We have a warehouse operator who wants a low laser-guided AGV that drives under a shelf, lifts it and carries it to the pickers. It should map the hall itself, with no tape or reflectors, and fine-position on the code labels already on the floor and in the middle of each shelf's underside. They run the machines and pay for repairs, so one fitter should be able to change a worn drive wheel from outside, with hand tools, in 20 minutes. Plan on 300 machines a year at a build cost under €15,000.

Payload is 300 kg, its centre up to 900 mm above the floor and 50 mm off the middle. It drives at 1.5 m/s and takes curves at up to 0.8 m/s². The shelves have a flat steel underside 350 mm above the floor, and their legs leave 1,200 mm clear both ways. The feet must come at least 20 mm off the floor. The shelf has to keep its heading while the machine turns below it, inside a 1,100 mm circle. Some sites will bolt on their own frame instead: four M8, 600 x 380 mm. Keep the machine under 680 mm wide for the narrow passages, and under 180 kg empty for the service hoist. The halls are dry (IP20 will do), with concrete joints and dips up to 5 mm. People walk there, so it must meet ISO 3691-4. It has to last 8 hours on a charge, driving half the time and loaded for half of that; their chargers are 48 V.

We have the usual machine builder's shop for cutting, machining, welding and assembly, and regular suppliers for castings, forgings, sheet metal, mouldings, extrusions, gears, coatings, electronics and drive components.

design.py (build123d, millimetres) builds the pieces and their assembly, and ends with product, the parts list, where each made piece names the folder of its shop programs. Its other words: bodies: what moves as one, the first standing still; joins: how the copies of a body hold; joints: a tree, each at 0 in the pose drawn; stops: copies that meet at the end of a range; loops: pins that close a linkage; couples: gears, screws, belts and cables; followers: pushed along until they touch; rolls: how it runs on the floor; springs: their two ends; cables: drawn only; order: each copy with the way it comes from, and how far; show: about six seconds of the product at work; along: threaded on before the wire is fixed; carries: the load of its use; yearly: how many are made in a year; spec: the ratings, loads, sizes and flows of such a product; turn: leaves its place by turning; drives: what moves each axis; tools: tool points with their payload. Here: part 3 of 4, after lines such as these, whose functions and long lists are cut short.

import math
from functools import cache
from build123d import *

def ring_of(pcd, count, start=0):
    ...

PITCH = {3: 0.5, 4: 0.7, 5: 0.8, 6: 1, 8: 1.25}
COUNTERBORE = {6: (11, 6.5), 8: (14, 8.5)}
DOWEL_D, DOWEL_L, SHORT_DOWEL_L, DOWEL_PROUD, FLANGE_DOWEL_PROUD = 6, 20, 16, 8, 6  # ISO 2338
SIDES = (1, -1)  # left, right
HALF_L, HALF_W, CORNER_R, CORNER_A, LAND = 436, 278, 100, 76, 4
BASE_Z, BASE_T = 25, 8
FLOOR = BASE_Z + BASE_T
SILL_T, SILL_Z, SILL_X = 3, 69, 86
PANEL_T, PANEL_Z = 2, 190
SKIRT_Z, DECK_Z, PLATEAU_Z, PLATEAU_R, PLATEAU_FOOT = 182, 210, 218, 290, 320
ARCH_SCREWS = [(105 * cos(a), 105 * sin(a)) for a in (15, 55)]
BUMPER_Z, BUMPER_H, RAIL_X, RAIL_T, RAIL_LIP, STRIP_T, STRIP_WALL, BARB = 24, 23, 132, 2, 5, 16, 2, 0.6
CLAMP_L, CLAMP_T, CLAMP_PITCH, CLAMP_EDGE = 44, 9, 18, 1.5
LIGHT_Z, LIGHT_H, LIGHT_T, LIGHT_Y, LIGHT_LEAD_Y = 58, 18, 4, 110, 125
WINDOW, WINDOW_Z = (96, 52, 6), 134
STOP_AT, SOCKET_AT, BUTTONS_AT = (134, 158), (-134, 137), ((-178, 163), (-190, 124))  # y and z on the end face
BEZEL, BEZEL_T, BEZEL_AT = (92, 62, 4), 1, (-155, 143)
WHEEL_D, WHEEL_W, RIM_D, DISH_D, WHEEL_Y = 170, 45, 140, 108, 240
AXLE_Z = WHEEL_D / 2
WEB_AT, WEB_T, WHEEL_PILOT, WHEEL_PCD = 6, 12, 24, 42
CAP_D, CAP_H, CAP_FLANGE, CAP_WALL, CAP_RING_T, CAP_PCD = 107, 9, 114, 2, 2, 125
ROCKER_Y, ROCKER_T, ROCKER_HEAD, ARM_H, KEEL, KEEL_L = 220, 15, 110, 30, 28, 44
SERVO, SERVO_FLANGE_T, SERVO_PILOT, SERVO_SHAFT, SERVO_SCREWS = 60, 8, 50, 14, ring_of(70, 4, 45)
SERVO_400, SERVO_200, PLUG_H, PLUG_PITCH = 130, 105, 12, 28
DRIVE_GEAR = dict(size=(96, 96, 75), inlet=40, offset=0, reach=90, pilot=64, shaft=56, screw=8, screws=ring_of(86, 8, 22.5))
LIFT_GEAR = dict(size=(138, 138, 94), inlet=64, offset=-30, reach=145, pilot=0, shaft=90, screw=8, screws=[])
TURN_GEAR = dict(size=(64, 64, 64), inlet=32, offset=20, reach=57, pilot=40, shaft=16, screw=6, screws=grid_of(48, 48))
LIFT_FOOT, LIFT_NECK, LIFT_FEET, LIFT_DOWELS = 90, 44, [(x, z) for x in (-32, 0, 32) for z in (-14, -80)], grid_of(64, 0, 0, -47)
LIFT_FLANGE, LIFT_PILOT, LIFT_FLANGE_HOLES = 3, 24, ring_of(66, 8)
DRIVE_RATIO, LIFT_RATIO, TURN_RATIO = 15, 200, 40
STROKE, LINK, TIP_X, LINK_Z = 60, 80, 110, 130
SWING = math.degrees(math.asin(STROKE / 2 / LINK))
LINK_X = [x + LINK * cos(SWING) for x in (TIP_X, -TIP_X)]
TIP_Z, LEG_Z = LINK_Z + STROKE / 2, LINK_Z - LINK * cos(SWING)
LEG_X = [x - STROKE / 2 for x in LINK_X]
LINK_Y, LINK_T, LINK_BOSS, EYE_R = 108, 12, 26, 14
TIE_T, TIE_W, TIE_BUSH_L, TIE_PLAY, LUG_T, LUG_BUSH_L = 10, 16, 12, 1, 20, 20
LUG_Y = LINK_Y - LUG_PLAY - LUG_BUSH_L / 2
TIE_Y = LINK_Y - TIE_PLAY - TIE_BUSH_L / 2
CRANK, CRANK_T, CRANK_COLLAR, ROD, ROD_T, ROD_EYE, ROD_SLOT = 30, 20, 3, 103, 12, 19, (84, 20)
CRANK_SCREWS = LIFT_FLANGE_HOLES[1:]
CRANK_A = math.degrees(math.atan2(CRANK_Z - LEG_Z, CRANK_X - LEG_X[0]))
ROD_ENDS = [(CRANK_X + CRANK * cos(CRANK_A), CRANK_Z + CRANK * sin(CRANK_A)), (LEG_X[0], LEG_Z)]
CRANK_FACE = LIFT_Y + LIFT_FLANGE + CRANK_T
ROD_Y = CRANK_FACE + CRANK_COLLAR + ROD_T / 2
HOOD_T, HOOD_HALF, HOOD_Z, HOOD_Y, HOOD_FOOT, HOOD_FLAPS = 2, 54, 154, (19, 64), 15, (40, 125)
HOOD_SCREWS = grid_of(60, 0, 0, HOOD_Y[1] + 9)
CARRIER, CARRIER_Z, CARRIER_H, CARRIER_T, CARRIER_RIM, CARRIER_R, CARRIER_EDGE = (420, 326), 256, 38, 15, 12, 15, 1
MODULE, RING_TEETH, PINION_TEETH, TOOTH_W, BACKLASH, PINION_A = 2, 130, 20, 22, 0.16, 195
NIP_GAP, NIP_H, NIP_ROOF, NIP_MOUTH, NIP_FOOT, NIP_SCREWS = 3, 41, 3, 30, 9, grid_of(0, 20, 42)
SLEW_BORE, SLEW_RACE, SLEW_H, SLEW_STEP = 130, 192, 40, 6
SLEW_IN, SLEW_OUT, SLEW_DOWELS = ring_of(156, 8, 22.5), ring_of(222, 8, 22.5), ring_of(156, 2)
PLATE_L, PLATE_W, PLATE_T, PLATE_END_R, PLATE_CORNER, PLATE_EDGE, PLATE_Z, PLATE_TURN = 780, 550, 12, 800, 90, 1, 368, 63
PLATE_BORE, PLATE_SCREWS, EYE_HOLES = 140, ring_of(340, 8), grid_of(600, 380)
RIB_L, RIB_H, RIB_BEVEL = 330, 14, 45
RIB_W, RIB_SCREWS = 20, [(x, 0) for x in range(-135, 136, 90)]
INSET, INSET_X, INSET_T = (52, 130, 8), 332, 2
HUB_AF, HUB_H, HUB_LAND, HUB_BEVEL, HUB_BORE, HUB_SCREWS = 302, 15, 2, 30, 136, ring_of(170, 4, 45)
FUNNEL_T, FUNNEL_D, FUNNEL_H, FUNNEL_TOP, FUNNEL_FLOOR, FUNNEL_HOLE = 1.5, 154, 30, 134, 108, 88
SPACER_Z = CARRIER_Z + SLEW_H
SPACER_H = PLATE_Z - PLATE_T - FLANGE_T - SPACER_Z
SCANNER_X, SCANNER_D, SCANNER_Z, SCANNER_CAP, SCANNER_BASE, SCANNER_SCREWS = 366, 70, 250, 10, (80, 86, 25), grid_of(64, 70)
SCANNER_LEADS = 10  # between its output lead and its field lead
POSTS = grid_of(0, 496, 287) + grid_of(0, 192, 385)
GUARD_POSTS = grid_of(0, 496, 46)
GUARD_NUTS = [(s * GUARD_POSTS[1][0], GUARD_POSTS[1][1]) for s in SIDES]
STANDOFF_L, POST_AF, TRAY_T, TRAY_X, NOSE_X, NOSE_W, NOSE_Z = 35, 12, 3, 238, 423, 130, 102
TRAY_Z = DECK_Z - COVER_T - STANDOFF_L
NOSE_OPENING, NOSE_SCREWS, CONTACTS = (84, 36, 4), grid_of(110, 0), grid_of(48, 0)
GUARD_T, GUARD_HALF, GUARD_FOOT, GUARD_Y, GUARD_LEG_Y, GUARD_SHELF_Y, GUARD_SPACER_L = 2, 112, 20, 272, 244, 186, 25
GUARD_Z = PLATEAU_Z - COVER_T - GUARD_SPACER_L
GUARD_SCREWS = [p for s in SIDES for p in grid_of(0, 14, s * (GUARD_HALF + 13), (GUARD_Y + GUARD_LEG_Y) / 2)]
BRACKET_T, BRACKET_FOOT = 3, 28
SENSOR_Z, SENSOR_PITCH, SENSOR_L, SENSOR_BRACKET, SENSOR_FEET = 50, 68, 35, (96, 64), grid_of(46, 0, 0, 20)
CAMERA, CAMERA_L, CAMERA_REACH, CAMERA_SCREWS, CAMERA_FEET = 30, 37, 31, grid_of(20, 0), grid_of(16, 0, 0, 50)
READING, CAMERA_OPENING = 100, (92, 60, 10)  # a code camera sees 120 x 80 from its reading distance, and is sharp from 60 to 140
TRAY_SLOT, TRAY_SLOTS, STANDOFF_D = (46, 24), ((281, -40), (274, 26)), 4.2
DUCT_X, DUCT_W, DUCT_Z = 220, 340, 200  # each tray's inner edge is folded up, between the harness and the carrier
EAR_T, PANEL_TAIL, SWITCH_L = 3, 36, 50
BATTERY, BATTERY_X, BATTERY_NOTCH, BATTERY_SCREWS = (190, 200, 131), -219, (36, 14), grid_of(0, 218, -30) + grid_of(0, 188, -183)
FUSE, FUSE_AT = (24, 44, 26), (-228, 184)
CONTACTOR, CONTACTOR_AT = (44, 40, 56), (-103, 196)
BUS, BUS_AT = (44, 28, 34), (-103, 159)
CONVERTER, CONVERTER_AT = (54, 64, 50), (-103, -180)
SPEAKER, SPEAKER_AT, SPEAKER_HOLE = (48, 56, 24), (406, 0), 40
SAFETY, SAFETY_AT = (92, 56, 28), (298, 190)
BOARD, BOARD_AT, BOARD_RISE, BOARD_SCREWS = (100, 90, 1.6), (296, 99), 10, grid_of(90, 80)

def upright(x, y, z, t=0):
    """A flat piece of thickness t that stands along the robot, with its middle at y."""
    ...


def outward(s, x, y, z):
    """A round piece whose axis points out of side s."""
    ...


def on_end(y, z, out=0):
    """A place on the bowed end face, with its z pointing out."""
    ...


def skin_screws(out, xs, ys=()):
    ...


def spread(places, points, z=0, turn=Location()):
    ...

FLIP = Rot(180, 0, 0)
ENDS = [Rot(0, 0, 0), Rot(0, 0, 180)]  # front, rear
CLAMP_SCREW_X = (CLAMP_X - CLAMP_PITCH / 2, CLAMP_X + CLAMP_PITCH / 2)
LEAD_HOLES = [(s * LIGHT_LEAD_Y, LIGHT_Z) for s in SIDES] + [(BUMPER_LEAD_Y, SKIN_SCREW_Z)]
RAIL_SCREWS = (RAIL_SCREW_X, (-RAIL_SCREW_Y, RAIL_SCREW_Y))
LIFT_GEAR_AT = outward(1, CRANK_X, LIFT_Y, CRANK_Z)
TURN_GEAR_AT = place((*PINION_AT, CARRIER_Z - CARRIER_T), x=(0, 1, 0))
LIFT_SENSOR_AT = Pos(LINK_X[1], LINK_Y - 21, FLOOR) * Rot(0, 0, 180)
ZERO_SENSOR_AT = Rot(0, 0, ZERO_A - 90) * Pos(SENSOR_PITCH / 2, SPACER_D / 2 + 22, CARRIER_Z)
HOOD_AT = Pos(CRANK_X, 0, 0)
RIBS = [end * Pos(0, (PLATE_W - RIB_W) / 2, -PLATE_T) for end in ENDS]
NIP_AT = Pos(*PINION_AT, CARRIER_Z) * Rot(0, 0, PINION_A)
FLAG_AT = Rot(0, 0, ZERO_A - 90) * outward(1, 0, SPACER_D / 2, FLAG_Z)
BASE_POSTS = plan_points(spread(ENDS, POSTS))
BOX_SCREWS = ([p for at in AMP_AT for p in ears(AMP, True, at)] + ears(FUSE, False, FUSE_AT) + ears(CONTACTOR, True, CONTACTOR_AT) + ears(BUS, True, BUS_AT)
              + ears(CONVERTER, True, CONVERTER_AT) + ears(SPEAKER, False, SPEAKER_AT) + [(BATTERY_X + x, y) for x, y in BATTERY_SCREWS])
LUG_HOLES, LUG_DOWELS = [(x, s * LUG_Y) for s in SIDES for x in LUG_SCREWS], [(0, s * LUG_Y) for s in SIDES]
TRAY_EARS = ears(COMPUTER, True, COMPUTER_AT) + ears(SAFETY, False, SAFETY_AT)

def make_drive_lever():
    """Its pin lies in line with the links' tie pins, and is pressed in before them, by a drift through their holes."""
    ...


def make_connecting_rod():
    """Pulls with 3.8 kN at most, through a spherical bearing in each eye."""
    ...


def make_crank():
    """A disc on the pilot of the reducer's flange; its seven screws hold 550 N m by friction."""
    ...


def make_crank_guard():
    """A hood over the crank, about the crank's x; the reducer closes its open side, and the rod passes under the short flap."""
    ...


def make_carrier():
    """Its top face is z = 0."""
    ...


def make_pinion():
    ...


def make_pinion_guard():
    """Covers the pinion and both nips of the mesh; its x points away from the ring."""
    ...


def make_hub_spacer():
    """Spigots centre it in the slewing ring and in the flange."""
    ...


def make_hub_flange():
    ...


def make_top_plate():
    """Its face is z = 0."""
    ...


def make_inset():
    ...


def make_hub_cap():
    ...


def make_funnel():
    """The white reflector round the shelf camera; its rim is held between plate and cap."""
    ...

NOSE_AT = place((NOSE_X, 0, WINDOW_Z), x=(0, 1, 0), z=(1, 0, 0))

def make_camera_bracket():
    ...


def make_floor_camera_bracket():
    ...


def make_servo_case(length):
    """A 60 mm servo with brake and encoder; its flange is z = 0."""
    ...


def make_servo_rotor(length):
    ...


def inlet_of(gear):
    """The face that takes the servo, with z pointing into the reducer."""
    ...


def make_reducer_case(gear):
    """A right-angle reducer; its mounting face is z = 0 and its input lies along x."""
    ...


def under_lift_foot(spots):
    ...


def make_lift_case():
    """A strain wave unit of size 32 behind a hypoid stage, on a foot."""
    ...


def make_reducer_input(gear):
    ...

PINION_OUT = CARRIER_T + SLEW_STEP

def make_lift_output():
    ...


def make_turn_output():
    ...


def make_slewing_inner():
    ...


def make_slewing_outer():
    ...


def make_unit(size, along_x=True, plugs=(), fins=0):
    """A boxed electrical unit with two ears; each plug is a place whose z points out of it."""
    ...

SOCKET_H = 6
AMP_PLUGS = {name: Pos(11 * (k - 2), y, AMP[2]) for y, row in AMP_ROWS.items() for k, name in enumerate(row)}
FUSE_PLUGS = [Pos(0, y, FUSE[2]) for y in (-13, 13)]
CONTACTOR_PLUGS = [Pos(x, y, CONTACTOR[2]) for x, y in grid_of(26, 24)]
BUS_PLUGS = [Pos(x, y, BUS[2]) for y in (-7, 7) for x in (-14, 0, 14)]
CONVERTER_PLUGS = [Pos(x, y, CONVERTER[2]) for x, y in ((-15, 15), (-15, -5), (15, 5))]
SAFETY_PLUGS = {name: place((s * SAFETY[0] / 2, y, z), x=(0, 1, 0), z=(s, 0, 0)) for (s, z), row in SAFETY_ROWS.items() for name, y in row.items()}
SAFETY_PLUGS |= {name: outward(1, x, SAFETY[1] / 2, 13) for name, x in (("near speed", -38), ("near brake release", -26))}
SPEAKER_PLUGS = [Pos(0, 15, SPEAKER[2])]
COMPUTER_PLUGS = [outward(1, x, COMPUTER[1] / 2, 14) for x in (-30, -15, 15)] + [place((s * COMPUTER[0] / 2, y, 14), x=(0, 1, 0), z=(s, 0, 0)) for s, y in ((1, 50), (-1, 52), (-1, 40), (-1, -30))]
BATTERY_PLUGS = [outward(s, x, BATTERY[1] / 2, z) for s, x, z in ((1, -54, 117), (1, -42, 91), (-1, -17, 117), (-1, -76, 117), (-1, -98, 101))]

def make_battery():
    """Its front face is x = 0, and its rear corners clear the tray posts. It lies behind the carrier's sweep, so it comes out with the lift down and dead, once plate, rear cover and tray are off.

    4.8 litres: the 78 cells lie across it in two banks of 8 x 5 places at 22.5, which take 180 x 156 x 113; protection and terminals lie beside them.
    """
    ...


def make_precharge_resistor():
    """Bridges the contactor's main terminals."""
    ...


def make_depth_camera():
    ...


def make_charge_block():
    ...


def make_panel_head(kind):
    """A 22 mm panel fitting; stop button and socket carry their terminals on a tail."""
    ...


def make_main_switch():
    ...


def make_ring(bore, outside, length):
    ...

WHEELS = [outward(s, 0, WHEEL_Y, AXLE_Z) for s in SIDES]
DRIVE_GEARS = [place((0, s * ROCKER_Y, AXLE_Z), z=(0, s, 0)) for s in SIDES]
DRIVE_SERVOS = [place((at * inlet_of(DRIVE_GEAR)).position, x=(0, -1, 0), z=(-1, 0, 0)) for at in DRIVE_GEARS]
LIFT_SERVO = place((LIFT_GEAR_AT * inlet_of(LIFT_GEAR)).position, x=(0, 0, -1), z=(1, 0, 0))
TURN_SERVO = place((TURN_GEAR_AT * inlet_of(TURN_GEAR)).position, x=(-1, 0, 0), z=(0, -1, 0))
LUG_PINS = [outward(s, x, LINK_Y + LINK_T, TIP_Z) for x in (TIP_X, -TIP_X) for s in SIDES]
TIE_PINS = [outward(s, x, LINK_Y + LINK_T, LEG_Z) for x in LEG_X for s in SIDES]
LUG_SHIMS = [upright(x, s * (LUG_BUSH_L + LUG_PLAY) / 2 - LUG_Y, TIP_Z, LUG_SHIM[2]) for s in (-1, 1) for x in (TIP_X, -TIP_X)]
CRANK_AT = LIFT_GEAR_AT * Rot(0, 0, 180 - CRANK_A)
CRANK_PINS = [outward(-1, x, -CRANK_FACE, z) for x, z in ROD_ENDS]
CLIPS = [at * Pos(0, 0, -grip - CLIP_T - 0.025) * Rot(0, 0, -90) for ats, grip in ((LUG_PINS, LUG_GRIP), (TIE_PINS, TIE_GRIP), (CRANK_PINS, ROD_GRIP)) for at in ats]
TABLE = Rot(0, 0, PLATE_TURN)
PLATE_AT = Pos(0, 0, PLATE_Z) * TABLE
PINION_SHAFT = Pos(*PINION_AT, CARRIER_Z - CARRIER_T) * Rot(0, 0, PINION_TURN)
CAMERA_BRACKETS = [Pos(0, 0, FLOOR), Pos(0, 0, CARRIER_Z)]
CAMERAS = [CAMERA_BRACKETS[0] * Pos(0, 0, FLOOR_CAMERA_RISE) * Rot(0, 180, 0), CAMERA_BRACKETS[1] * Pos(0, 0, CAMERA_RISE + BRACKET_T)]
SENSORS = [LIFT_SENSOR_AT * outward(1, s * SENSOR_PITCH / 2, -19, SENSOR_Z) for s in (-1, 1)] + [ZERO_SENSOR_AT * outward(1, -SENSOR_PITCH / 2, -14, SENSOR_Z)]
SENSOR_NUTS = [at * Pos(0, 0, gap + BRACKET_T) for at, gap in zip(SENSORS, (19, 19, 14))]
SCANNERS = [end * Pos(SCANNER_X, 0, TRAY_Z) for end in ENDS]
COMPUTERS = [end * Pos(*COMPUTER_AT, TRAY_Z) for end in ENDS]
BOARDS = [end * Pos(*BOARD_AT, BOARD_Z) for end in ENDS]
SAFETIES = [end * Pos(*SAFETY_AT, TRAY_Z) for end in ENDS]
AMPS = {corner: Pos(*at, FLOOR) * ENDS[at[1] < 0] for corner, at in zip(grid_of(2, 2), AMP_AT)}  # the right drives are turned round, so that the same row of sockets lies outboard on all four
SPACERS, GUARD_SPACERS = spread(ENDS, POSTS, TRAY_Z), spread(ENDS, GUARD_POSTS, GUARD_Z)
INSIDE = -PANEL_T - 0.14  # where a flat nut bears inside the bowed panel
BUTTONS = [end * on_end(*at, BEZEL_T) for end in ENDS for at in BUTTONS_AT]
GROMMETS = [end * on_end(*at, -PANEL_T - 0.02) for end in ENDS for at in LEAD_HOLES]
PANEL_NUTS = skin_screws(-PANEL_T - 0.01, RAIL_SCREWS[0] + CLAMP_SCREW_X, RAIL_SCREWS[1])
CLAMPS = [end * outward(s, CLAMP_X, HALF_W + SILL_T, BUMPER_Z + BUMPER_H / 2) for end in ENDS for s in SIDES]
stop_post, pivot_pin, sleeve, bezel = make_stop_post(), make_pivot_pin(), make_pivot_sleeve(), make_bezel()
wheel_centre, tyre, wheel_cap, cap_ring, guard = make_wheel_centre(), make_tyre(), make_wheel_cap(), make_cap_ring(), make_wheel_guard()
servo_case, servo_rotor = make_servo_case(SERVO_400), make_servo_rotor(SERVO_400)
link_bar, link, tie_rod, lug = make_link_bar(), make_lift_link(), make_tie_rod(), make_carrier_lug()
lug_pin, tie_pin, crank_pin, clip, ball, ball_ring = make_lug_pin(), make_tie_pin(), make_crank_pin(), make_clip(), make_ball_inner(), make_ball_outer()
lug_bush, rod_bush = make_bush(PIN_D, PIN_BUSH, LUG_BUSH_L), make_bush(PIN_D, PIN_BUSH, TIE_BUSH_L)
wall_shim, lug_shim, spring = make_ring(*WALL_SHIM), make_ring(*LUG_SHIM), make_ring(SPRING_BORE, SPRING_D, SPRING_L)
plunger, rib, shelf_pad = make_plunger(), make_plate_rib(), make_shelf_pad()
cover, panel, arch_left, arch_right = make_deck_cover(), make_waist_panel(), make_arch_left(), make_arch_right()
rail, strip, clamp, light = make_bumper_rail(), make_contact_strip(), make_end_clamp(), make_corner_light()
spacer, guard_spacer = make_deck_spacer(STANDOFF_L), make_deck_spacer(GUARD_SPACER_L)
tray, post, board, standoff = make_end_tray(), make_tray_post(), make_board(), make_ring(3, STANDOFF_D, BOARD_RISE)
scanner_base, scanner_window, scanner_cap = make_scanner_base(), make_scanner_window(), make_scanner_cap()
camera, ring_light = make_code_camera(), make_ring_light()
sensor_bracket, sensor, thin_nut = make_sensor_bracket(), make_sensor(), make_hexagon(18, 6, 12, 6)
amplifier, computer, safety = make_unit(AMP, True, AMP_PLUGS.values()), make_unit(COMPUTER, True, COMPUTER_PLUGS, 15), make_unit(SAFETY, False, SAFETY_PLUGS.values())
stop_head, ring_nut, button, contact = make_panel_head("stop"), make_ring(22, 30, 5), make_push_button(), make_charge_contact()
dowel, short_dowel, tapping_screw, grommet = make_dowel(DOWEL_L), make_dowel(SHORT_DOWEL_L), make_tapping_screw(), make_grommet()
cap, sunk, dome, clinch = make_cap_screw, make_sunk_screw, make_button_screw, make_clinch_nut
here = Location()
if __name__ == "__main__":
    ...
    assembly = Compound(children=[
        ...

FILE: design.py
        *[at * cap(8, 30) for at in spread(DRIVE_GEARS, DRIVE_GEAR["screws"], ROCKER_T)],  # Reducer screw
        *[at * servo_case for at in DRIVE_SERVOS + [LIFT_SERVO]],  # Servo stator
        *[at * servo_rotor for at in DRIVE_SERVOS + [LIFT_SERVO]],  # Servo rotor
        TURN_SERVO * make_servo_case(SERVO_200),  # Turn servo stator-1
        TURN_SERVO * make_servo_rotor(SERVO_200),  # Turn servo rotor-1
        *[at * cap(5, 16) for at in spread(DRIVE_SERVOS + [LIFT_SERVO, TURN_SERVO], SERVO_SCREWS, -SERVO_FLANGE_T, FLIP)],  # Servo screw
        *[at * wheel_centre for at in WHEELS],  # Wheel centre
        *[at * tyre for at in WHEELS],  # Tyre
        *[at * cap(8, 25) for at in spread(WHEELS, ring_of(WHEEL_PCD, 6), WEB_AT + WEB_T)],  # Wheel screw
        *[at * Pos(0, 0, WHEEL_W) * wheel_cap for at in WHEELS],  # Wheel cap
        *[at * Pos(0, 0, WHEEL_W) * cap_ring for at in WHEELS],  # Cap ring
        *[at * dome(4, 10) for at in spread(WHEELS, ring_of(CAP_PCD, 8), WHEEL_W + CAP_RING_T)],  # Cap screw
        LIFT_GEAR_AT * make_lift_case(),  # Lift reducer case-1
        LIFT_SERVO * make_reducer_input(LIFT_GEAR),  # Lift reducer input-1
        CRANK_AT * make_lift_output(),  # Lift reducer output-1
        CRANK_AT * Pos(0, 0, LIFT_FLANGE) * make_crank(),  # Crank-1
        *[at * cap(8, 25) for at in spread(CRANK_AT, CRANK_SCREWS, LIFT_FLANGE + CRANK_T - COUNTERBORE[8][1])],  # Crank screw
        *[at * crank_pin for at in CRANK_PINS],  # Crank pin
        *[upright(x, ROD_Y, z) * ball for x, z in ROD_ENDS],  # Rod bearing ball
        *[upright(x, ROD_Y, z) * ball_ring for x, z in ROD_ENDS],  # Rod bearing ring
        upright(ROD_ENDS[0][0], ROD_Y, ROD_ENDS[0][1], TIE_T) * Rot(0, 0, CRANK_A - 180) * make_connecting_rod(),  # Connecting rod-1
        *[upright(x, 0, LINK_Z) * link_bar for x in LINK_X],  # Link bar
        *[upright(x, s * (LINK_Y + LINK_T / 2), LINK_Z, LINK_T) * Rot(0, 0, -SWING) * link for x in LINK_X for s in SIDES],  # Lift link
        upright(LINK_X[0], CRANK_FACE - CRANK_T / 2, LINK_Z, CRANK_T) * Rot(0, 0, -SWING) * make_drive_lever(),  # Drive lever-1
        *[at * lug_pin for at in LUG_PINS],  # Lug pin
        *[at * tie_pin for at in TIE_PINS],  # Tie pin
        *[at * clip for at in CLIPS],  # Clip
        *[upright(LEG_X[1], s * TIE_Y, LEG_Z, TIE_T) * tie_rod for s in SIDES],  # Tie rod
        *[upright(x, s * TIE_Y, LEG_Z) * rod_bush for s in SIDES for x in LEG_X],  # Rod bush
        *[upright(0, s * LUG_Y, TIP_Z, LUG_T) * lug for s in SIDES],  # Carrier lug
        *[upright(x, s * LUG_Y, TIP_Z) * lug_bush for s in SIDES for x in (TIP_X, -TIP_X)],  # Lug bush
        *[at * lug_shim for at in LUG_SHIMS],  # Lug shim
        Pos(0, 0, CARRIER_Z) * make_carrier(),  # Carrier-1
        *[at * cap(8, 20) for at in spread(here, LUG_HOLES, CARRIER_Z - COUNTERBORE[8][1])],  # Lug screw
        TURN_GEAR_AT * make_reducer_case(TURN_GEAR),  # Turn reducer case-1
        TURN_SERVO * make_reducer_input(TURN_GEAR),  # Turn reducer input-1
        PINION_SHAFT * make_turn_output(),  # Turn reducer output-1
        *[at * cap(6, 20) for at in spread(TURN_GEAR_AT, TURN_GEAR["screws"], CARRIER_T - COUNTERBORE[6][1])],  # Turn reducer screw
        PINION_SHAFT * Pos(0, 0, PINION_OUT) * make_pinion(),  # Pinion-1
        PINION_SHAFT * Pos(0, 0, PINION_OUT + TOOTH_W) * make_ring(6.6, 22, 2),  # Pinion washer-1
        PINION_SHAFT * Pos(0, 0, PINION_OUT + TOOTH_W + 2) * cap(6, 16),  # Pinion screw-1
        NIP_AT * make_pinion_guard(),  # Pinion guard-1
        *[at * cap(5, 20) for at in spread(NIP_AT, NIP_SCREWS, NIP_FOOT)],  # Pinion guard screw
        Pos(0, 0, CARRIER_Z) * make_slewing_inner(),  # Slewing inner ring-1
        Pos(0, 0, CARRIER_Z) * TABLE * make_slewing_outer(),  # Slewing outer ring-1
        *[at * dowel for at in spread(here, SLEW_DOWELS, CARRIER_Z - DOWEL_PROUD)],  # Dowel
        *[at * cap(8, 40) for at in spread(here, SLEW_IN, SPACER_Z - SLEW_STEP - COUNTERBORE[8][1])],  # Slewing screw
        Pos(0, 0, SPACER_Z) * TABLE * make_hub_spacer(),  # Hub spacer-1
        Pos(0, 0, SPACER_Z) * TABLE * FLAG_AT * cap(6, 12),  # Zero flag screw-1
        Pos(0, 0, SPACER_Z + SPACER_H) * TABLE * make_hub_flange(),  # Hub flange-1
        *[at * cap(8, 65) for at in spread(PLATE_AT, SLEW_OUT, -PLATE_T - COUNTERBORE[8][1])],  # Hub screw
        PLATE_AT * make_top_plate(),  # Top plate-1
        *[at * sunk(8, 25) for at in spread(PLATE_AT, PLATE_SCREWS)],  # Plate screw
        *[at * shelf_pad for at in spread(PLATE_AT, EYE_HOLES)],  # Shelf pad
        *[at * cap(8, 16) for at in spread(PLATE_AT, EYE_HOLES, HUB_H - COUNTERBORE[8][1])],  # Pad screw
        *[PLATE_AT * at * rib for at in RIBS],  # Plate rib
        *[PLATE_AT * at * sunk(4, 20) for at in spread(RIBS, RIB_SCREWS, -RIB_H, FLIP)],  # Rib screw

        PLATE_AT * Pos(INSET_X, 0, -INSET_T) * make_inset(),  # Inset-1
        PLATE_AT * make_hub_cap(),  # Hub cap-1
        PLATE_AT * Pos(0, 0, FUNNEL_T / 2 - FUNNEL_H) * make_funnel(),  # Funnel-1
        *[at * cap(5, 20) for at in spread(PLATE_AT, HUB_SCREWS, -PLATE_T, FLIP)],  # Hub cap screw
        CAMERA_BRACKETS[0] * make_floor_camera_bracket(),  # Floor camera bracket-1
        CAMERA_BRACKETS[1] * make_camera_bracket(),  # Camera bracket-1
        *[at * camera for at in CAMERAS],  # Code camera
        *[at * ring_light for at in CAMERAS],  # Ring light
        *[at * cap(3, 8) for at in spread(CAMERAS, CAMERA_SCREWS, -BRACKET_T, FLIP)],  # Camera screw
        *[at * sensor_bracket for at in (LIFT_SENSOR_AT, ZERO_SENSOR_AT)],  # Sensor bracket
        *[at * sensor for at in SENSORS],  # Sensor
        *[at * thin_nut for at in SENSOR_NUTS],  # Sensor nut
        *[at * cap(5, 10) for at in spread(CAMERA_BRACKETS[0], CAMERA_FEET, BRACKET_T) + spread(LIFT_SENSOR_AT, SENSOR_FEET, BRACKET_T)],  # Bracket screw
        *[at * cap(5, 16) for at in spread(CAMERA_BRACKETS[1], CAMERA_FEET, BRACKET_T) + spread(ZERO_SENSOR_AT, SENSOR_FEET, BRACKET_T)],  # Carrier bracket screw
        Pos(BATTERY_X, 0, FLOOR) * make_battery(),  # Battery-1
        *[at * amplifier for at in AMPS.values()],  # Servo drive
        Pos(*FUSE_AT, FLOOR) * make_unit(FUSE, False, FUSE_PLUGS),  # Main fuse-1
        Pos(*CONTACTOR_AT, FLOOR) * make_unit(CONTACTOR, True, CONTACTOR_PLUGS),  # Contactor-1
        Pos(*CONTACTOR_AT, FLOOR + CONTACTOR[2]) * make_precharge_resistor(),  # Precharge resistor-1
        Pos(*BUS_AT, FLOOR) * make_unit(BUS, True, BUS_PLUGS),  # Distribution block-1
        Pos(*CONVERTER_AT, FLOOR) * make_unit(CONVERTER, True, CONVERTER_PLUGS),  # Converter-1
        Pos(*SPEAKER_AT, FLOOR) * make_unit(SPEAKER, False, SPEAKER_PLUGS),  # Speaker-1
        *[at * cap(5, 10) for at in spread(here, BOX_SCREWS, FLOOR + EAR_T)],  # Unit screw
        *[end * guard for end in ENDS],  # Wheel guard
        HOOD_AT * make_crank_guard(),  # Crank guard-1
        *[at * cap(5, 10) for at in spread(ENDS, GUARD_SCREWS, FLOOR + GUARD_T) + spread(HOOD_AT, HOOD_SCREWS, FLOOR + HOOD_T)],  # Guard screw
        *[at * post for at in spread(here, BASE_POSTS, FLOOR)],  # Tray post
        *[at * sunk(5, 16) for at in spread(here, BASE_POSTS, BASE_Z, FLIP)],  # Post screw
        *[end * tray for end in ENDS],  # End tray
        *[at * clinch(4) for at in spread(SCANNERS, SCANNER_SCREWS, -TRAY_T, FLIP)],  # Scanner nut
        *[at * clinch(4) for at in spread([end * NOSE_AT for end in ENDS], NOSE_SCREWS, -TRAY_T, FLIP)],  # Nose nut
        *[at * clinch(5) for at in spread(ENDS, TRAY_EARS, TRAY_Z - TRAY_T, FLIP)],  # Computer nut
        *[at * clinch(5) for at in spread(ENDS, GUARD_NUTS, GUARD_Z - GUARD_T, FLIP)],  # Spacer nut
        *[at * spacer for at in SPACERS],  # Deck spacer
        *[at * guard_spacer for at in GUARD_SPACERS],  # Guard spacer
        *[at * standoff for at in spread(BOARDS, BOARD_SCREWS, -BOARD_RISE)],  # Standoff
        *[at * board for at in BOARDS],  # Stop and light board
        *[at * cap(3, 8) for at in spread(BOARDS, BOARD_SCREWS, BOARD[2])],  # Board screw
        COMPUTERS[0] * computer,  # Controller-1
        COMPUTERS[1] * computer,  # Network unit-1
        *[at * safety for at in SAFETIES],  # Safety controller
        *[at * cap(5, 8) for at in spread(ENDS, TRAY_EARS, TRAY_Z + EAR_T)],  # Computer screw
        *[at * scanner_base for at in SCANNERS],  # Scanner base
        *[at * scanner_window for at in SCANNERS],  # Scanner window
        *[at * scanner_cap for at in SCANNERS],  # Scanner cap
        *[at * cap(4, 30) for at in spread(SCANNERS, SCANNER_SCREWS, SCANNER_BASE[2])],  # Scanner screw
        NOSE_AT * make_depth_camera(),  # Depth camera-1
        ENDS[1] * NOSE_AT * make_charge_block(),  # Charge block-1
        *[at * contact for at in spread(ENDS[1] * NOSE_AT, CONTACTS, 7)],  # Charge contact
        *[at * sunk(4, 12) for at in spread([end * NOSE_AT for end in ENDS], NOSE_SCREWS, 7)],  # Nose screw
        *[end * panel for end in ENDS],  # Waist panel
        *[end * at * FLIP * clinch(4) for end in ENDS for at in PANEL_NUTS],  # Panel nut
        *[end * outward(1, 0, HALF_W, AXLE_Z) * arch_left for end in ENDS],  # Arch left
        *[end * outward(-1, 0, HALF_W, AXLE_Z) * arch_right for end in ENDS],  # Arch right
        *[end * outward(s, x, HALF_W - PANEL_T, AXLE_Z + z) * FLIP * tapping_screw for end in ENDS for s in SIDES for x, z in ARCH_SCREWS],  # Arch screw
        *[at * grommet for at in GROMMETS],  # Grommet
        *[end * rail for end in ENDS],  # Bumper rail
        *[end * at * dome(4, 10) for end in ENDS for at in skin_screws(SILL_T + RAIL_T, *RAIL_SCREWS)],  # Rail screw
        *[end * strip for end in ENDS],  # Contact strip
        *[at * clamp for at in CLAMPS],  # End clamp
        *[end * at * sunk(4, 16) for end in ENDS for at in skin_screws(SILL_T + CLAMP_T, CLAMP_SCREW_X)],  # Clamp screw
        *[end * Pos(0, 0, LIGHT_Z) * hand * light for end in ENDS for hand in (here, FLIP)],  # Corner light
        *[end * on_end(*STOP_AT) * stop_head for end in ENDS],  # Stop button
        *[end * on_end(*STOP_AT, INSIDE) * FLIP * ring_nut for end in ENDS],  # Ring nut
        *[end * on_end(*BEZEL_AT) * bezel for end in ENDS],  # Bezel
        on_end(*SOCKET_AT, BEZEL_T) * make_panel_head("socket"),  # Charge socket-1
        on_end(*SOCKET_AT, INSIDE) * FLIP * ring_nut,  # Ring nut-3
        ENDS[1] * on_end(*SOCKET_AT, BEZEL_T) * make_panel_head("switch"),  # Main switch knob-1
        ENDS[1] * on_end(*SOCKET_AT, INSIDE) * make_main_switch(),  # Main switch-1
        *[at * button for at in BUTTONS],  # Push button
        *[at * Pos(0, 0, -BEZEL_T - PANEL_T - 0.07) * FLIP * thin_nut for at in BUTTONS],  # Button nut
        *[end * cover for end in ENDS],  # Deck cover
        *[at * dome(5, 12) for at in spread(ENDS, POSTS, DECK_Z) + spread(ENDS, GUARD_POSTS, PLATEAU_Z)],  # Deck screw
    ])


# ---------------------------------------------------------------- cables
# All
# Rail    Source                                      Loads
# 48 V    battery 30 Ah, 60 A fuse, main switch       converter (7.5 A fuse); through the contactor, two drives a side (10 A a motor, 25 A fuse a side)
# 24 V    converter 8 A, one output to each board     live whenever the main switch is on: at most 2.8 A at the front and 2.3 A at the rear, each behind its board's 4 A fuse
#         front board                                 controller, front scanner, depth camera, safety controller with the brake release, lights, speaker, lift sensors; logic and brakes of the left drives
#         rear board                                  network unit, rear scanner, code cameras, safety controller with the contactor's coil, lights, zero sensor; logic and brakes of the right drives
# charge  rear contacts or front socket, 20 A         the battery's own charge inputs, dead until a charger is sensed; a hand charger in the socket also runs a flat robot
# Energy: the 24 V loads take 95 W on average, 103 at the pack; driving 134 W loaded and 46 W empty, each for a quarter of the shift; lift and turntable 3 W. 90% of 1400 Wh last 8.3 h at these 151 W.
# Wheel servos: the front drives. Lift servo: rear left drive. Turn servo: rear right drive. Each has a cable for its phases and brake, and one for its encoder.
# The drives' logic stays live through every stop, and the encoders are multi-turn absolute, so no axis loses its position.
# Stops, to ISO 3691-4 PL d: each end's safety controller reads the stop button's two contacts, the scanner's two outputs and the edge's end resistor, all with test pulses.
# The two controllers share every stop over a safe link, and each switches both torque-off channels of the two drives at its end, in cables that carry no supply. Torque off also cuts a drive's brake output, on both channels.
#   Scanner field: the motors brake at 1.25 m/s2; torque goes off and the spring brakes close at standstill, or after 1.2 s (SS1). The contactor stays in.
#   Stop button, edge or fault: the same ramp, then the rear safety controller drops the contactor and reads its mirror contact. The upper push button resets this, and does nothing else.
# Speed: both wheel drives pass their encoder's sine and cosine on to the front safety controller, which works out speed, direction and curve, and shares them over the link.
# From these alone each safety controller selects its scanner's field, by two antivalent pairs. The long fields are as wide as a shelf; the short one is 50 wider than the body on each side, and passes between a shelf's legs.
#   Speed toward that end, up to    1.5     0.8     0.3     0.1 m/s
#   Field ahead of its edge         1400    600     250     none: it docks or backs off, and the edge guards it
#   While an edge is pressed, a reset allows only travel away from it, at 0.1 m/s. Too much speed, the wrong direction or too fast a curve is a fault.
# Brake release, to push a stopped robot: the two contacts of a lower push button only ask for it. The front safety controller feeds it from an output that switches plus and minus, with test pulses,
#   in leads of their own to the two wheel drives; that input of the lift and turn drives is not wired. It needs torque off, standstill, no stop button in, and a fresh press;
#   it drops when the button is let go, after 60 s, above 0.5 m/s, or at any stop button.
# The resistor across the contactor keeps the drives' capacitors charged, so it closes with no inrush.
# The two boards are alike, as are the safety controllers and the drives; the sockets that one of them doesn't need stay empty.
# Front scanner and depth camera: controller. Rear scanner and both code cameras: network unit.
# Every lead that crosses the robot beside the carrier lies in a tray's duct, and is tied there every 75.
def cable(d, *points, finish="black rubber", end=Location()):
    """A cable through corner points, rounded to 3.3 diameters; a point's fourth item names its body, if that isn't the frame."""
    spots = [(end * Pos(tuple(q)[:3])).position for q in points]
    body = [q[3] if len(tuple(q)) > 3 else "frame" for q in points]
    ways = [(b - a).normalized() for a, b in zip(spots, spots[1:])]
    through = [(body[0], spots[0], ways[0])]
    for k in range(1, len(spots) - 1):
        back = 3.3 * d * math.tan(math.radians(ways[k - 1].get_angle(ways[k])) / 2)
        if back > 0.5:
            through += [(body[k], spots[k] - ways[k - 1] * back, ways[k - 1]), (body[k], spots[k] + ways[k] * back, ways[k])]
    through += [(body[-1], spots[-1], ways[-1])]
    return {"d": d, "finish": finish, "through": [[name, [round(v, 2) for v in at], [round(v, 4) for v in way]] for name, at, way in through]}


def mouths(at, plugs):
    return [tuple((at * plug * Pos(0, 0, SOCKET_H)).position) for plug in plugs]


def servo_mouths(at, length):
    """Encoder, power."""
    return [tuple((at * Pos(0, SERVO / 2 + PLUG_H, 10 - length + k * PLUG_PITCH)).position) for k in range(2)]


def over(point, z):
    return (*point[:2], z)


def behind(at, *depths, aside=0):
    return [tuple((at * Pos(aside, 0, -depth)).position) for depth in depths]


# Sockets along the board's edges, in the robot's frame at the front end
BOARD_SOCKETS = {"left light": ("+x", 108), "right light": ("+x", 128),
                 "link": ("-x", 70), "drives": ("-x", 86), "supply": ("-x", 100), "battery": ("-x", 112), "safety": ("-x", 126),
                 "sensor 1": ("-y", 265), "sensor 2": ("-y", 277), "speaker": ("-y", 289), "computer": ("-y", 311)}
LANE_Z, SHELF_Z = 184, 194  # level with the boards' sockets, and just above the guards' shelves
DUCT_LANES = [DUCT_X + TRAY_T + x for x in (3, 8, 13)]
DUCT_LOW, DUCT_HIGH = TRAY_Z + 3, DUCT_Z - 4


def socket(name, out=0, z=LANE_Z, s=1):
    edge, along = BOARD_SOCKETS[name]
    k = "xy".index(edge[1])
    across = BOARD_AT[k] + int(edge[0] + "1") * (BOARD[k] / 2 + out)
    return (s * along, s * across, z) if k else (s * across, s * along, z)


def safety_plug(name, out=0, z=None, s=1):
    at = (Pos(*SAFETY_AT, TRAY_Z) * SAFETY_PLUGS[name] * Pos(0, 0, SOCKET_H + out)).position
    return (s * at.X, s * at.Y, z or at.Z)


def drive_plug(x, y, name):
    """Of the drive in corner (x, y)."""
    return mouths(AMPS[x, y], [AMP_PLUGS[name]])[0]


def duct(lane, z, *ys, s=1):
    """Along a lane of the front duct or (s = -1) of the rear one."""
    return [(s * DUCT_LANES[lane], y, z) for y in ys]


def to_far_drive(name, lane, z, rise=-205):
    """From a safety controller along the floor of its duct, to the drive on the other side; from y = rise it climbs to z, where it crosses its neighbours."""
    plug = safety_plug("far " + name)
    return plug, *duct(lane, plug[2], plug[1]), *duct(lane, DUCT_LOW, 145, rise), *duct(lane, z, rise - 20), *into(drive_plug(1, -1, name), z)


def shelf(y, s=1):
    """Along a guard's shelf, from the front or (s = -1) from the rear."""
    return (s * 130, y, SHELF_Z), (-s * 130, y, SHELF_Z)


def into(plug, z):
    return over(plug, z), plug


def riser(port):
    """From the floor up through the rear tray, to a port of the network unit."""
    x = port[0] + 13.5
    return (x, port[1], 42), (x, *port[1:]), port


def out_of(plug, z, *body):
    return (*plug, *body), (*over(plug, z), *body)


BATTERY_PLUS, BATTERY_MINUS, BATTERY_CAN, SOCKET_IN, CONTACTS_IN = mouths(Pos(BATTERY_X, 0, FLOOR), BATTERY_PLUGS)
FUSE_IN, FUSE_OUT = mouths(Pos(*FUSE_AT, FLOOR), FUSE_PLUGS)
MAIN_IN, COIL, MAIN_TAP, MAIN_OUT = mouths(Pos(*CONTACTOR_AT, FLOOR), CONTACTOR_PLUGS)
BUS_MINUS, BUS_CONVERTER, BUS_RIGHT, BUS_PLUS, BUS_LIVE, BUS_LEFT = mouths(Pos(*BUS_AT, FLOOR), BUS_PLUGS)
CONVERTER_IN, REAR_24, FRONT_24 = mouths(Pos(*CONVERTER_AT, FLOOR), CONVERTER_PLUGS)
FRONT_PORTS, REAR_PORTS = (mouths(at, COMPUTER_PLUGS) for at in COMPUTERS)
(LEFT_ENCODER, LEFT_POWER), (RIGHT_ENCODER, RIGHT_POWER) = (servo_mouths(at, SERVO_400) for at in DRIVE_SERVOS)
LIFT_ENCODER, LIFT_POWER = servo_mouths(LIFT_SERVO, SERVO_400)
TURN_ENCODER, TURN_POWER = servo_mouths(TURN_SERVO, SERVO_200)
SWITCH_BACK = ENDS[1] * on_end(*SOCKET_AT, INSIDE)
RED, ORANGE, GREEN, GREY, BLUE, YELLOW = (f"{colour} rubber" for colour in ("red", "orange", "green", "grey", "blue", "yellow"))

CABLES = [
    # 48 V: battery, fuse, main switch, contactor, distribution block; 10 mm2
    cable(6, BATTERY_PLUS, (BATTERY_PLUS[0], FUSE_IN[1], 150), *into(FUSE_IN, 150), finish=RED),
    cable(6, *out_of(FUSE_OUT, 137), *behind(SWITCH_BACK, 85, SWITCH_L, aside=-9), finish=RED),
    cable(6, *behind(SWITCH_BACK, SWITCH_L, 95, aside=9), (-205, 150, 137), *into(MAIN_IN, 137), finish=RED),
    cable(6, *out_of(MAIN_OUT, 126), *into(BUS_PLUS, 126), finish=RED),
    cable(6, BATTERY_MINUS, (BATTERY_MINUS[0], 135, 124), (-160, 140, 124), *into(BUS_MINUS, 124)),
    cable(3, *out_of(MAIN_TAP, 108), *into(BUS_LIVE, 108), finish=RED),
    # 48 V to the drives, two thin-wall cores of 2.5 mm2
    cable(6, *out_of(BUS_LEFT, 146), (-150, 190, 150), (-190, 212, 150), *into(drive_plug(-1, 1, "48 V"), 150)),
    cable(6, *out_of(BUS_RIGHT, 108), (-120, 143, 108), (-190, 152, 108), (-190, 152, 52), (-190, -115, 52), (-222, -170, 52), (-222, -208, 52), (-222, -208, 162),
          *into(drive_plug(-1, -1, "48 V"), 162)),
    *[cable(6, *out_of(drive_plug(1, 1, "48 V link"), SHELF_Z), (-200, 264, SHELF_Z), (-260, 267, 186), *into(drive_plug(-1, 1, "48 V link"), 130), end=end) for end in ENDS],
    # Charging, two thin-wall cores of 2.5 mm2
    cable(6, *behind(on_end(*SOCKET_AT, BEZEL_T), PANEL_TAIL, 73), (338, -122, 160), (290, -150, 160), (256, -222, 160), (222, -222, 162), (190, -218, SHELF_Z), (-140, -218, SHELF_Z),
          (-185, -185, 152), (SOCKET_IN[0], -172, 150), SOCKET_IN),
    cable(6, (8 - NOSE_X, -36, WINDOW_Z), (8 - NOSE_X, -134, WINDOW_Z), (CONTACTS_IN[0], -134, WINDOW_Z), CONTACTS_IN),
    # 24 V to each board, and the CAN link between the boards
    cable(4, *out_of(BUS_CONVERTER, 96), (-122, 143, 96), (-182, 147, 96), (-182, 147, 52), (-182, -149, 52), (-182, -149, 112), (-138, -149, 112), *into(CONVERTER_IN, 112)),
    cable(4, *out_of(REAR_24, LANE_Z), *duct(0, LANE_Z, REAR_24[1], socket("supply", s=-1)[1], s=-1), socket("supply", s=-1)),
    cable(4, *out_of(FRONT_24, 110), (-112, -192, 160), (-112, -192, SHELF_Z), (130, -192, SHELF_Z), *duct(0, LANE_Z, -192, socket("supply")[1]), socket("supply")),
    cable(4, socket("link"), *duct(1, LANE_Z, socket("link")[1], -200), *shelf(-200), *duct(0, 189, -180, -100, s=-1), *duct(0, LANE_Z, socket("link", s=-1)[1], s=-1), socket("link", s=-1)),
    # The safe link between the safety controllers; the contactor's coil and mirror contact
    cable(4, safety_plug("link"), *shelf(safety_plug("link")[1]), *duct(0, DUCT_HIGH, safety_plug("link")[1], -170, s=-1), safety_plug("link", 20, s=-1), safety_plug("link", s=-1), finish=YELLOW),
    cable(3, safety_plug("contactor", s=-1), safety_plug("contactor", 11, s=-1), *duct(2, LANE_Z, -196, s=-1), *duct(1, DUCT_LOW, -145, 180, s=-1), *duct(1, 166, COIL[1], s=-1), *into(COIL, 166),
          finish=YELLOW),
    # Between the front safety controller and the wheel drives: each encoder's sine and cosine, screened, and plus and minus of each brake release
    *[cable(d, safety_plug("near " + name), safety_plug("near " + name, 10), *into(drive_plug(1, 1, name), LANE_Z + 3), finish=YELLOW) for name, d in (("speed", 4), ("brake release", 3))],
    cable(4, *to_far_drive("speed", 1, DUCT_LOW)),
    cable(3, *to_far_drive("brake release", 2, LANE_Z + 6, -175)),
    # Servos: phases and brake, encoder
    cable(6, *out_of(LEFT_POWER, 148, "left rocker"), *into(drive_plug(1, 1, "motor"), 148), finish=ORANGE),
    cable(5, *out_of(LEFT_ENCODER, 145, "left rocker"), *into(drive_plug(1, 1, "encoder"), 145), finish=GREEN),
    cable(6, *out_of(RIGHT_POWER, 148, "right rocker"), (205, -255, 152), *into(drive_plug(1, -1, "motor"), 152), finish=ORANGE),
    cable(5, *out_of(RIGHT_ENCODER, 145, "right rocker"), *into(drive_plug(1, -1, "encoder"), 145), finish=GREEN),
    cable(6, LIFT_POWER, (LIFT_POWER[0], 35, LIFT_POWER[2]), (-208, 35, 70), (-208, 210, 70), (-208, 210, 150), *into(drive_plug(-1, 1, "motor"), 150), finish=ORANGE),
    cable(5, LIFT_ENCODER, (LIFT_ENCODER[0], 15, LIFT_ENCODER[2]), (-200, 15, 60), (-200, 210, 60), (-200, 210, 150), *into(drive_plug(-1, 1, "encoder"), 150), finish=GREEN),
    cable(6, *out_of(TURN_POWER, 146, "carrier"), (-180, 55, 146, "carrier"), (-200, -50, 88), (-200, -210, 88), (-200, -210, 150), *into(drive_plug(-1, -1, "motor"), 150), finish=ORANGE),
    cable(5, *out_of(TURN_ENCODER, 148, "carrier"), (-195, 75, 148, "carrier"), (-208, -50, 88), (-208, -210, 88), (-208, -210, 150), *into(drive_plug(-1, -1, "encoder"), 150), finish=GREEN),
    # 24 V for the drives' logic and brake outputs, and CAN, from drive to drive; the battery's CAN
    *[cable(4, *out_of(drive_plug(1, 1, "logic link"), SHELF_Z), *shelf(257), (-220, 257, 160), *into(drive_plug(-1, 1, "logic link"), 160), finish=GREY, end=end) for end in ENDS],
    cable(3, BATTERY_CAN, (BATTERY_CAN[0], -118, BATTERY_CAN[2]), socket("battery", 10, s=-1), socket("battery", s=-1), finish=GREY),
    # Ethernet with 24 V: between the computers, and to the cameras
    cable(5, FRONT_PORTS[0], (266, -56, 186), *duct(0, DUCT_HIGH, -56, 190), *shelf(190), (-215, 190, 186), REAR_PORTS[6]),
    cable(4, (NOSE_X - 28, 0, WINDOW_Z), (355, 0, WINDOW_Z), (338, -10, 156), (*TRAY_SLOTS[0], 156), (*TRAY_SLOTS[0], 186), FRONT_PORTS[1], finish=BLUE),
    cable(4, (0, -CAMERA / 2, 124), (0, -30, 124), (0, -30, 154), (-80, 0, 154), (-80, 0, 42), (-100, 70, 42), (-150, REAR_PORTS[5][1], 42), *riser(REAR_PORTS[5]), finish=BLUE),
    cable(4, *[(*q, "carrier") for q in ((0, -CAMERA / 2, 254), (0, -30, 254), (0, -30, 226), (-105, 10, 226), (-105, 20, 190))], (-105, 45, 42),
          (-155, REAR_PORTS[4][1], 42), *riser(REAR_PORTS[4]), finish=BLUE),
    # Sensors and speaker
    *[cable(3, *behind(at, -SENSOR_L, -SENSOR_L - 11), (20, 60, z + 30), (32, 84, z), (235, 84, z), socket(name, 28, 110), socket(name, 28), socket(name))
      for at, name, z in zip(SENSORS, ("sensor 1", "sensor 2"), (46, 40))],
    cable(3, *[(*q, "carrier") for q in behind(SENSORS[2], -SENSOR_L, -SENSOR_L - 35)], (-232, 55, 285, "carrier"), (-244, 20, LANE_Z), socket("sensor 1", 35, s=-1), socket("sensor 1", s=-1)),
    cable(3, *out_of(mouths(Pos(*SPEAKER_AT, FLOOR), SPEAKER_PLUGS)[0], 85), (376, 50, 95), (350, 50, 156), socket("speaker", 28, 156), socket("speaker", 28), socket("speaker")),
]
for end in ENDS:  # what each end has alike
    CABLES += [
        cable(5, (SCANNER_X, -SCANNER_BASE[1] / 2 - SOCKET_H, 186), (SCANNER_X, FRONT_PORTS[3][1], 186), FRONT_PORTS[3], finish=BLUE, end=end),
        cable(5, socket("computer"), socket("computer", 30), (311, -50, 186), FRONT_PORTS[2], finish=GREY, end=end),
        cable(4, socket("safety"), socket("safety", 14), safety_plug("supply", 14), safety_plug("supply"), end=end),
        cable(4, socket("drives"), socket("drives", 14), *duct(1, DUCT_HIGH, 115, 235), *into(drive_plug(1, 1, "board"), DUCT_HIGH), end=end),
        # Two channels of torque off to each drive
        cable(4, safety_plug("near torque off"), safety_plug("near torque off", 19), *into(drive_plug(1, 1, "torque off"), safety_plug("near torque off")[2]), finish=YELLOW, end=end),
        cable(4, *to_far_drive("torque off", 0, LANE_Z), end=end),
        # Scanner outputs and field selection, two cores to each contact of the stop button, safety edge, reset button, brake release button
        *[cable(3, (x, SCANNER_BASE[1] / 2 + SOCKET_H, 186), (x, 65, 186), *[(x, y, safety_plug(name)[2]) for y in (90, safety_plug(name)[1])], safety_plug(name), finish=YELLOW, end=end)
          for name, x in (("scanner", SCANNER_X - SCANNER_LEADS / 2), ("fields", SCANNER_X + SCANNER_LEADS / 2))],
        *[cable(3, *behind(on_end(*STOP_AT), PANEL_TAIL, 51 - y, aside=y), *[Vector(q) + (0, y, 0) for q in (safety_plug("stop", 26 + y, STOP_AT[1]), safety_plug("stop", 26 + y), safety_plug("stop"))],
                finish=YELLOW, end=end) for y in (-2.5, 2.5)],
        cable(3, *behind(on_end(*LEAD_HOLES[2]), -8, 19), (415, 58, 80), (413, 105, 80), (392, 204, 80), safety_plug("bumper", 38), safety_plug("bumper"), finish=YELLOW, end=end),
        cable(3, *behind(on_end(*BUTTONS_AT[0], BEZEL_T), 20, 47), (380, -160, 114), (396, -140, 114), (413, -100, 114), (413, 104, 114), safety_plug("reset", 22, 114), safety_plug("reset", 22),
              safety_plug("reset"), finish=YELLOW, end=end),
        cable(3, *behind(on_end(*BUTTONS_AT[1], BEZEL_T), 20, 37), (386, -160, 106), (413, -104, 108), (413, 104, 108), safety_plug("release", 34, 108), safety_plug("release", 34),
              safety_plug("release"), finish=YELLOW, end=end),
        # Lights
        cable(3, *behind(on_end(*LEAD_HOLES[0]), -SILL_T, 15), (411, 123, 122), socket("left light", 24, 126), socket("left light", 24), socket("left light"), end=end),
        cable(3, *behind(on_end(*LEAD_HOLES[1]), -SILL_T, 15), (412, -123, 100), (413, 100, 100), socket("right light", 24, 100), socket("right light", 24), socket("right light"), end=end),
    ]


# ---------------------------------------------------------------- the product
def copies(name, first, last=None):
    return [f"{name}-{k}" for k in range(first, (last or first) + 1)]


def nth(name, k, count):
    """The k-th set of `count` copies."""
    return copies(name, (k - 1) * count + 1, k * count)


def made(name, material, finish):
    return {name: {"folder": name.lower().replace(" ", "_"), "material": material, "finish": finish}}


def bought(name, what, finish=None, grams=None, material=None, threads=None):
    entry = {"bought": what, "finish": finish, "grams": grams, "material": material, "threads": threads}
    return {name: {k: v for k, v in entry.items() if v}}


def thread(at, d, depth, pitch=None, male=False):
    """A thread from a place, along its -z."""
    return {"male": male, "d": d, "pitch": pitch or PITCH[d], "from": list(at.position), "to": list((at * Pos(0, 0, -depth)).position)}


def reducer_threads(gear):
    feet = spread(Location(), gear["screws"]) or under_lift_foot(LIFT_FEET)
    return [thread(at, gear["screw"], 18 if gear["screws"] else 16) for at in feet] + [thread(at, 5, 11) for at in spread(inlet_of(gear), SERVO_SCREWS, 0, FLIP)]


def put(names, way=None, travel=None):
    step = {"put": [names] if isinstance(names, str) else names}
    return step if way is None else step | {"from": [round(v, 4) for v in way], "travel": travel}


def group(name, way, travel, *steps):
    return [{"group": name, "steps": list(steps)}, put("@" + name, way, travel)]


def facing(at, sign=1):
    return [sign * v for v in Plane(at).z_dir]


def hinge(name, on, moves, at, axis, **more):
    return {"name": name, "type": "hinge", "on": on, "moves": moves, "at": list(at), "axis": list(axis), **more}


NAVY, WHITE, PLATE_GREY, BLACK, ZINC, BRIGHT = "#2f3d63 paint", "#f2f3f7 paint", "#c9c9c6 paint", "black paint", "zinc steel", "aluminium"
S235, S355, C45, SHEET, ALU = "mild steel S235", "structural steel S355", "steel C45", "steel DC01", "aluminium 6061-T6"
SERVO_NAME, TURN_SERVO_NAME = (f"servo motor 48 V {watts} W 3000 rpm, 60 mm flange, with 24 V spring brake of {brake} N m and safety-rated multi-turn absolute encoder with sine-cosine tracks" for watts, brake in ((400, 2), (200, 0.64)))
REDUCER_NAME = "right-angle reducer {}:1, {}, sealed, with its own output bearings"
DRIVE_GEAR_NAME, TURN_GEAR_NAME = REDUCER_NAME.format(DRIVE_RATIO, "90 N m rated"), REDUCER_NAME.format(TURN_RATIO, "40 N m rated, 64 N m peak")
LIFT_GEAR_NAME = REDUCER_NAME.format(LIFT_RATIO, "strain wave size 32 with hypoid stage and output flange, 180 N m rated, 430 N m peak, 300 N m of tilt")
CONTACTOR_NAME = "DC contactor 80 V 100 A, coil 24 V, with mirror contact and 100 ohm 25 W precharge resistor"
SLEW_NAME, CASTER_NAME = "four-point slewing bearing, sealed, external gear m2 z130", "twin-wheel swivel castor 75 mm, 200 kg, 100 mm high"
SCANNER_NAME = "safety laser scanner PL d, 270 degrees, 30 m, 24 V 4 W, Ethernet, two OSSD outputs, four fields selected by two antivalent input pairs"
CAMERA_NAME = f"code camera with LED ring light, reading distance {READING} mm, depth of field 40 mm either way, 24 V 3 W, Ethernet"
CHARGE_NAME, BALL_NAME = "charging contact plate, 2 poles, 60 V 35 A", "spherical plain bearing GE15 UK, 15 x 26 x 12"
X, Y, Z, DOWN = (1, 0, 0), (0, 1, 0), (0, 0, 1), (0, 0, -1)
HANDS = ("left", "right")
CORNERS = [f"{end} {hand}" for end in ("rear", "front") for hand in HANDS]

pieces = {}
